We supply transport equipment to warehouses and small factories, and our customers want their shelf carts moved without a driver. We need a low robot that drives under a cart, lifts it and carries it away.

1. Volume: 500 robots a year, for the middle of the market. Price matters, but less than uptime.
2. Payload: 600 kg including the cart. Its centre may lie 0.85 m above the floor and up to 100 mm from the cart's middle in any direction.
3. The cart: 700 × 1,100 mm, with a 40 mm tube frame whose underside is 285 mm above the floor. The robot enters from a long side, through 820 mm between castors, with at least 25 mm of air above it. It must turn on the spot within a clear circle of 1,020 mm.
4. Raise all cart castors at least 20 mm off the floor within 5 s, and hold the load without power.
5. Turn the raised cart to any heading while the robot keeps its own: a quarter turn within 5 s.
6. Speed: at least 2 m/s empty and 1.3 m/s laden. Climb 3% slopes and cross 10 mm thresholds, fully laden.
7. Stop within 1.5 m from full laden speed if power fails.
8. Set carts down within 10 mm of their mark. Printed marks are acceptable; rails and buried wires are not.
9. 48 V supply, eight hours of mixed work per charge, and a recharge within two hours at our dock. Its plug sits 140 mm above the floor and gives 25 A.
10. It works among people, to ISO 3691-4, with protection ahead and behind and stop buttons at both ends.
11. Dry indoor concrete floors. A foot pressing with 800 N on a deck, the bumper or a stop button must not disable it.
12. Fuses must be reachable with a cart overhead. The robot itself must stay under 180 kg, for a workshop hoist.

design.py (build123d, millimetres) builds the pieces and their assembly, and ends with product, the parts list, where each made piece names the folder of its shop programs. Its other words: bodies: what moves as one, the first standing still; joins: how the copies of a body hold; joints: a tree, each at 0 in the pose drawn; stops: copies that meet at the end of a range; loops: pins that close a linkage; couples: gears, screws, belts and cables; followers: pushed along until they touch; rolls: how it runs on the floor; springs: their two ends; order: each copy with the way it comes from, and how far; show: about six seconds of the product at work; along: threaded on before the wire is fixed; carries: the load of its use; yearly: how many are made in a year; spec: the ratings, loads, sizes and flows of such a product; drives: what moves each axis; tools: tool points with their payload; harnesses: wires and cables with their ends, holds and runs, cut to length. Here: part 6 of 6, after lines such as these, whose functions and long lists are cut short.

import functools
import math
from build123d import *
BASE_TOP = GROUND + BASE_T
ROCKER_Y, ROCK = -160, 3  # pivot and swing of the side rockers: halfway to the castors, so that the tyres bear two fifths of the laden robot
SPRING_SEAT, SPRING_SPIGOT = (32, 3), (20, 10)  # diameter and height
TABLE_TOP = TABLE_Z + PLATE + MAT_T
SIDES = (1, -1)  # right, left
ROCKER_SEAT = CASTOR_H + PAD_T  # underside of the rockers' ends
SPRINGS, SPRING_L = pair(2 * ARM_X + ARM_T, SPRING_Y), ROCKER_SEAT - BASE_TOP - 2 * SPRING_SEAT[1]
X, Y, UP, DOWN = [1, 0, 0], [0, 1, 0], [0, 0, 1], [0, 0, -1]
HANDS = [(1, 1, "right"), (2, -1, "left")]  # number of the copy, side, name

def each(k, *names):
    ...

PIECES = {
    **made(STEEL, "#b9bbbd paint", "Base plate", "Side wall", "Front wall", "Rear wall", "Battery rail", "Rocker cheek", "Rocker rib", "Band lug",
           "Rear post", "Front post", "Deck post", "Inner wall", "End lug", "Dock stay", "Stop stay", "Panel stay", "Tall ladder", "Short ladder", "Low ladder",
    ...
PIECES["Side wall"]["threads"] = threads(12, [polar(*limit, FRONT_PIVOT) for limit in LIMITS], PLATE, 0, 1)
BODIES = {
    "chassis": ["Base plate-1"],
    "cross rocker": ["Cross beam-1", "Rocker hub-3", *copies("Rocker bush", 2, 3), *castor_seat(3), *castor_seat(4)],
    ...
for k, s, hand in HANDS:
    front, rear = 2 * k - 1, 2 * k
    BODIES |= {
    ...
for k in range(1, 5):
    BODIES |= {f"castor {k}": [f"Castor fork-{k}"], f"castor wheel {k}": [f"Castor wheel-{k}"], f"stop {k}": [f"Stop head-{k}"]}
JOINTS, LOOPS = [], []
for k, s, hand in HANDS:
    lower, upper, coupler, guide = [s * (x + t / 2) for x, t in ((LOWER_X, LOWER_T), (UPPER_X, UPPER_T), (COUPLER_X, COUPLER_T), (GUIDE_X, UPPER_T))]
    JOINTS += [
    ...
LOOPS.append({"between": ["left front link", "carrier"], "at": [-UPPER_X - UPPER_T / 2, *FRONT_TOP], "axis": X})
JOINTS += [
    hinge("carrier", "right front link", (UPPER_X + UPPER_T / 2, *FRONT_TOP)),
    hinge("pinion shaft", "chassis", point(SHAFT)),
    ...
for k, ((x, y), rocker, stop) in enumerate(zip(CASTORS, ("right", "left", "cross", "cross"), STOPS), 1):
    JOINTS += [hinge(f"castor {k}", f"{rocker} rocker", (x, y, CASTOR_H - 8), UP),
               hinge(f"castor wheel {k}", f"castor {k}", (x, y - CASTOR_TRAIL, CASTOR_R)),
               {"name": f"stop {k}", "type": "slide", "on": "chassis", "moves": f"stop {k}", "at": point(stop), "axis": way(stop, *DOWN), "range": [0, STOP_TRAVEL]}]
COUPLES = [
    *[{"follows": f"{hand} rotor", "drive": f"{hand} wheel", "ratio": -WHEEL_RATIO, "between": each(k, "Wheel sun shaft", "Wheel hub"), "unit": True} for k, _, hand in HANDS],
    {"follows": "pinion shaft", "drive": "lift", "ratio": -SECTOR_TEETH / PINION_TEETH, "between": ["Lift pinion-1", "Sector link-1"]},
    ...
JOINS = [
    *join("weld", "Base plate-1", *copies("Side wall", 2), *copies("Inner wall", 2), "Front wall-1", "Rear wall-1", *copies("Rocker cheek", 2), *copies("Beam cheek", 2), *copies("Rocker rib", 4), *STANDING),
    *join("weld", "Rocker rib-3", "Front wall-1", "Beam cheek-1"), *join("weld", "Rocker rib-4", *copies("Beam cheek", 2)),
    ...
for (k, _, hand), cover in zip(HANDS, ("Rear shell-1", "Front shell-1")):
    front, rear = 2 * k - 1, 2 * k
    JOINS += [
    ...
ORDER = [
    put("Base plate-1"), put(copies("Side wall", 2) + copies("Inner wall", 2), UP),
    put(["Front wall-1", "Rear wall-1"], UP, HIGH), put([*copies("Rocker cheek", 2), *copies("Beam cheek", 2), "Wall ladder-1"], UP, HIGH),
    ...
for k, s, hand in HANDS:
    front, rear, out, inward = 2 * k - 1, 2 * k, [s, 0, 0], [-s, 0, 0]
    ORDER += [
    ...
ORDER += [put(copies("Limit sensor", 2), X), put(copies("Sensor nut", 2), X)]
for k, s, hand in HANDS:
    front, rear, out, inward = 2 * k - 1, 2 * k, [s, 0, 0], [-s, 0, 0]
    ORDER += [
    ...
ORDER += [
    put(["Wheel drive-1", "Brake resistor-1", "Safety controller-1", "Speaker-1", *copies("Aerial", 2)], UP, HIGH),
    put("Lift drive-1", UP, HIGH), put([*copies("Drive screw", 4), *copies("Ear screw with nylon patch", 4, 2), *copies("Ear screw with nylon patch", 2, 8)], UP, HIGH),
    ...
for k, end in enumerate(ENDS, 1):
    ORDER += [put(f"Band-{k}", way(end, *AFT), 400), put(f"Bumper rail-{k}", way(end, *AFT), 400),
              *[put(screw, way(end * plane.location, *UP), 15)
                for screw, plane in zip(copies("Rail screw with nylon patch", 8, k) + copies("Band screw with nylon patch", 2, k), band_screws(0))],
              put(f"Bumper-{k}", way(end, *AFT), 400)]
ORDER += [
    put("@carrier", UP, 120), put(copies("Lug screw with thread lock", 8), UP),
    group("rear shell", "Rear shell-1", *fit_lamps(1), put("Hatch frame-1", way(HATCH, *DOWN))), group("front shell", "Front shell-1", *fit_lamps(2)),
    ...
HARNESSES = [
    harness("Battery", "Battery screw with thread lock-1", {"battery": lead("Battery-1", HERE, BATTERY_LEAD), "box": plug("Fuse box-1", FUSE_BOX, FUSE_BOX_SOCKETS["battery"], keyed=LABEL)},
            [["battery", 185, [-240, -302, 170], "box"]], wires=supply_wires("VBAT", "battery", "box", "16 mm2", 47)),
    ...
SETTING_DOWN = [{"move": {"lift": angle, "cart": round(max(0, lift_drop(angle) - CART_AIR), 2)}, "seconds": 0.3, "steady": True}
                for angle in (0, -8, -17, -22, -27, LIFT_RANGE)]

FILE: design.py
product = {
    "name": "Underride lifting robot, 600 kg",
    "yearly": 500,
    "pieces": PIECES,
    "bodies": BODIES,
    "joins": JOINS,
    "joints": JOINTS,
    "loops": LOOPS,
    "couples": COUPLES,
    "stops": [{"joint": f"{name} rocker", "at": s * ROCK, "between": [arm, "Base plate-1"]}
              for name, arm in (("right", "Rocker arm-1"), ("left", "Rocker arm-2"), ("cross", "Cross beam-1")) for s in SIDES],
    "springs": [{"copy": f"Rocker spring-{k}", "from": ["chassis", [*SPRINGS[k - 1], BASE_TOP + SPRING_SEAT[1]]],
                 "to": [f"{hand} rocker", [*SPRINGS[k - 1], ROCKER_SEAT - SPRING_SEAT[1]]]} for k, _, hand in HANDS],
    "followers": [{"joint": f"{hand} gas rod", "between": [f"Gas spring rod-{k}", "Cross beam-1"], "toward": -1} for k, _, hand in HANDS],
    "rolls": {"along": Y, "wheels": [["right wheel", "Tyre-1"], ["left wheel", "Tyre-2"], *[[f"castor wheel {k}", f"Castor wheel-{k}"] for k in range(1, 5)]]},
    "drives": [
        *[{"joint": f"{hand} wheel", "by": each(k, "Wheel stator", "Wheel rotor"), "rated": 27, "peak": 70, "speed": 1320, "brake": True} for k, _, hand in HANDS],
        {"joint": "lift", "by": ["Lift stator-1", "Lift rotor-1"], "rated": 1200, "peak": 1350, "speed": 12, "brake": True},
        {"joint": "turntable", "by": ["Turn stator-1", "Turn rotor-1"], "rated": 150, "peak": 250, "speed": 57, "brake": True},
    ],
    "tools": [{"on": "Load plate-1", "at": [0, 0, TABLE_TOP], "payload_kg": 600}],
    "carries": [{"on": ["Load plate-1"], "newtons": 5900}],
    "order": ORDER,
    "harnesses": HARNESSES,
    "show": [{"move": {"roll": 600}, "seconds": 1.5}, {"move": {"turntable": 180}, "seconds": 2}, *SETTING_DOWN[1:], *SETTING_DOWN[-2::-1],
             {"move": {"roll": 0, "turntable": 0}, "seconds": 2}],
    "spec": {"grams": 140000,
             "volts": 48, "run_hours": 8},
}
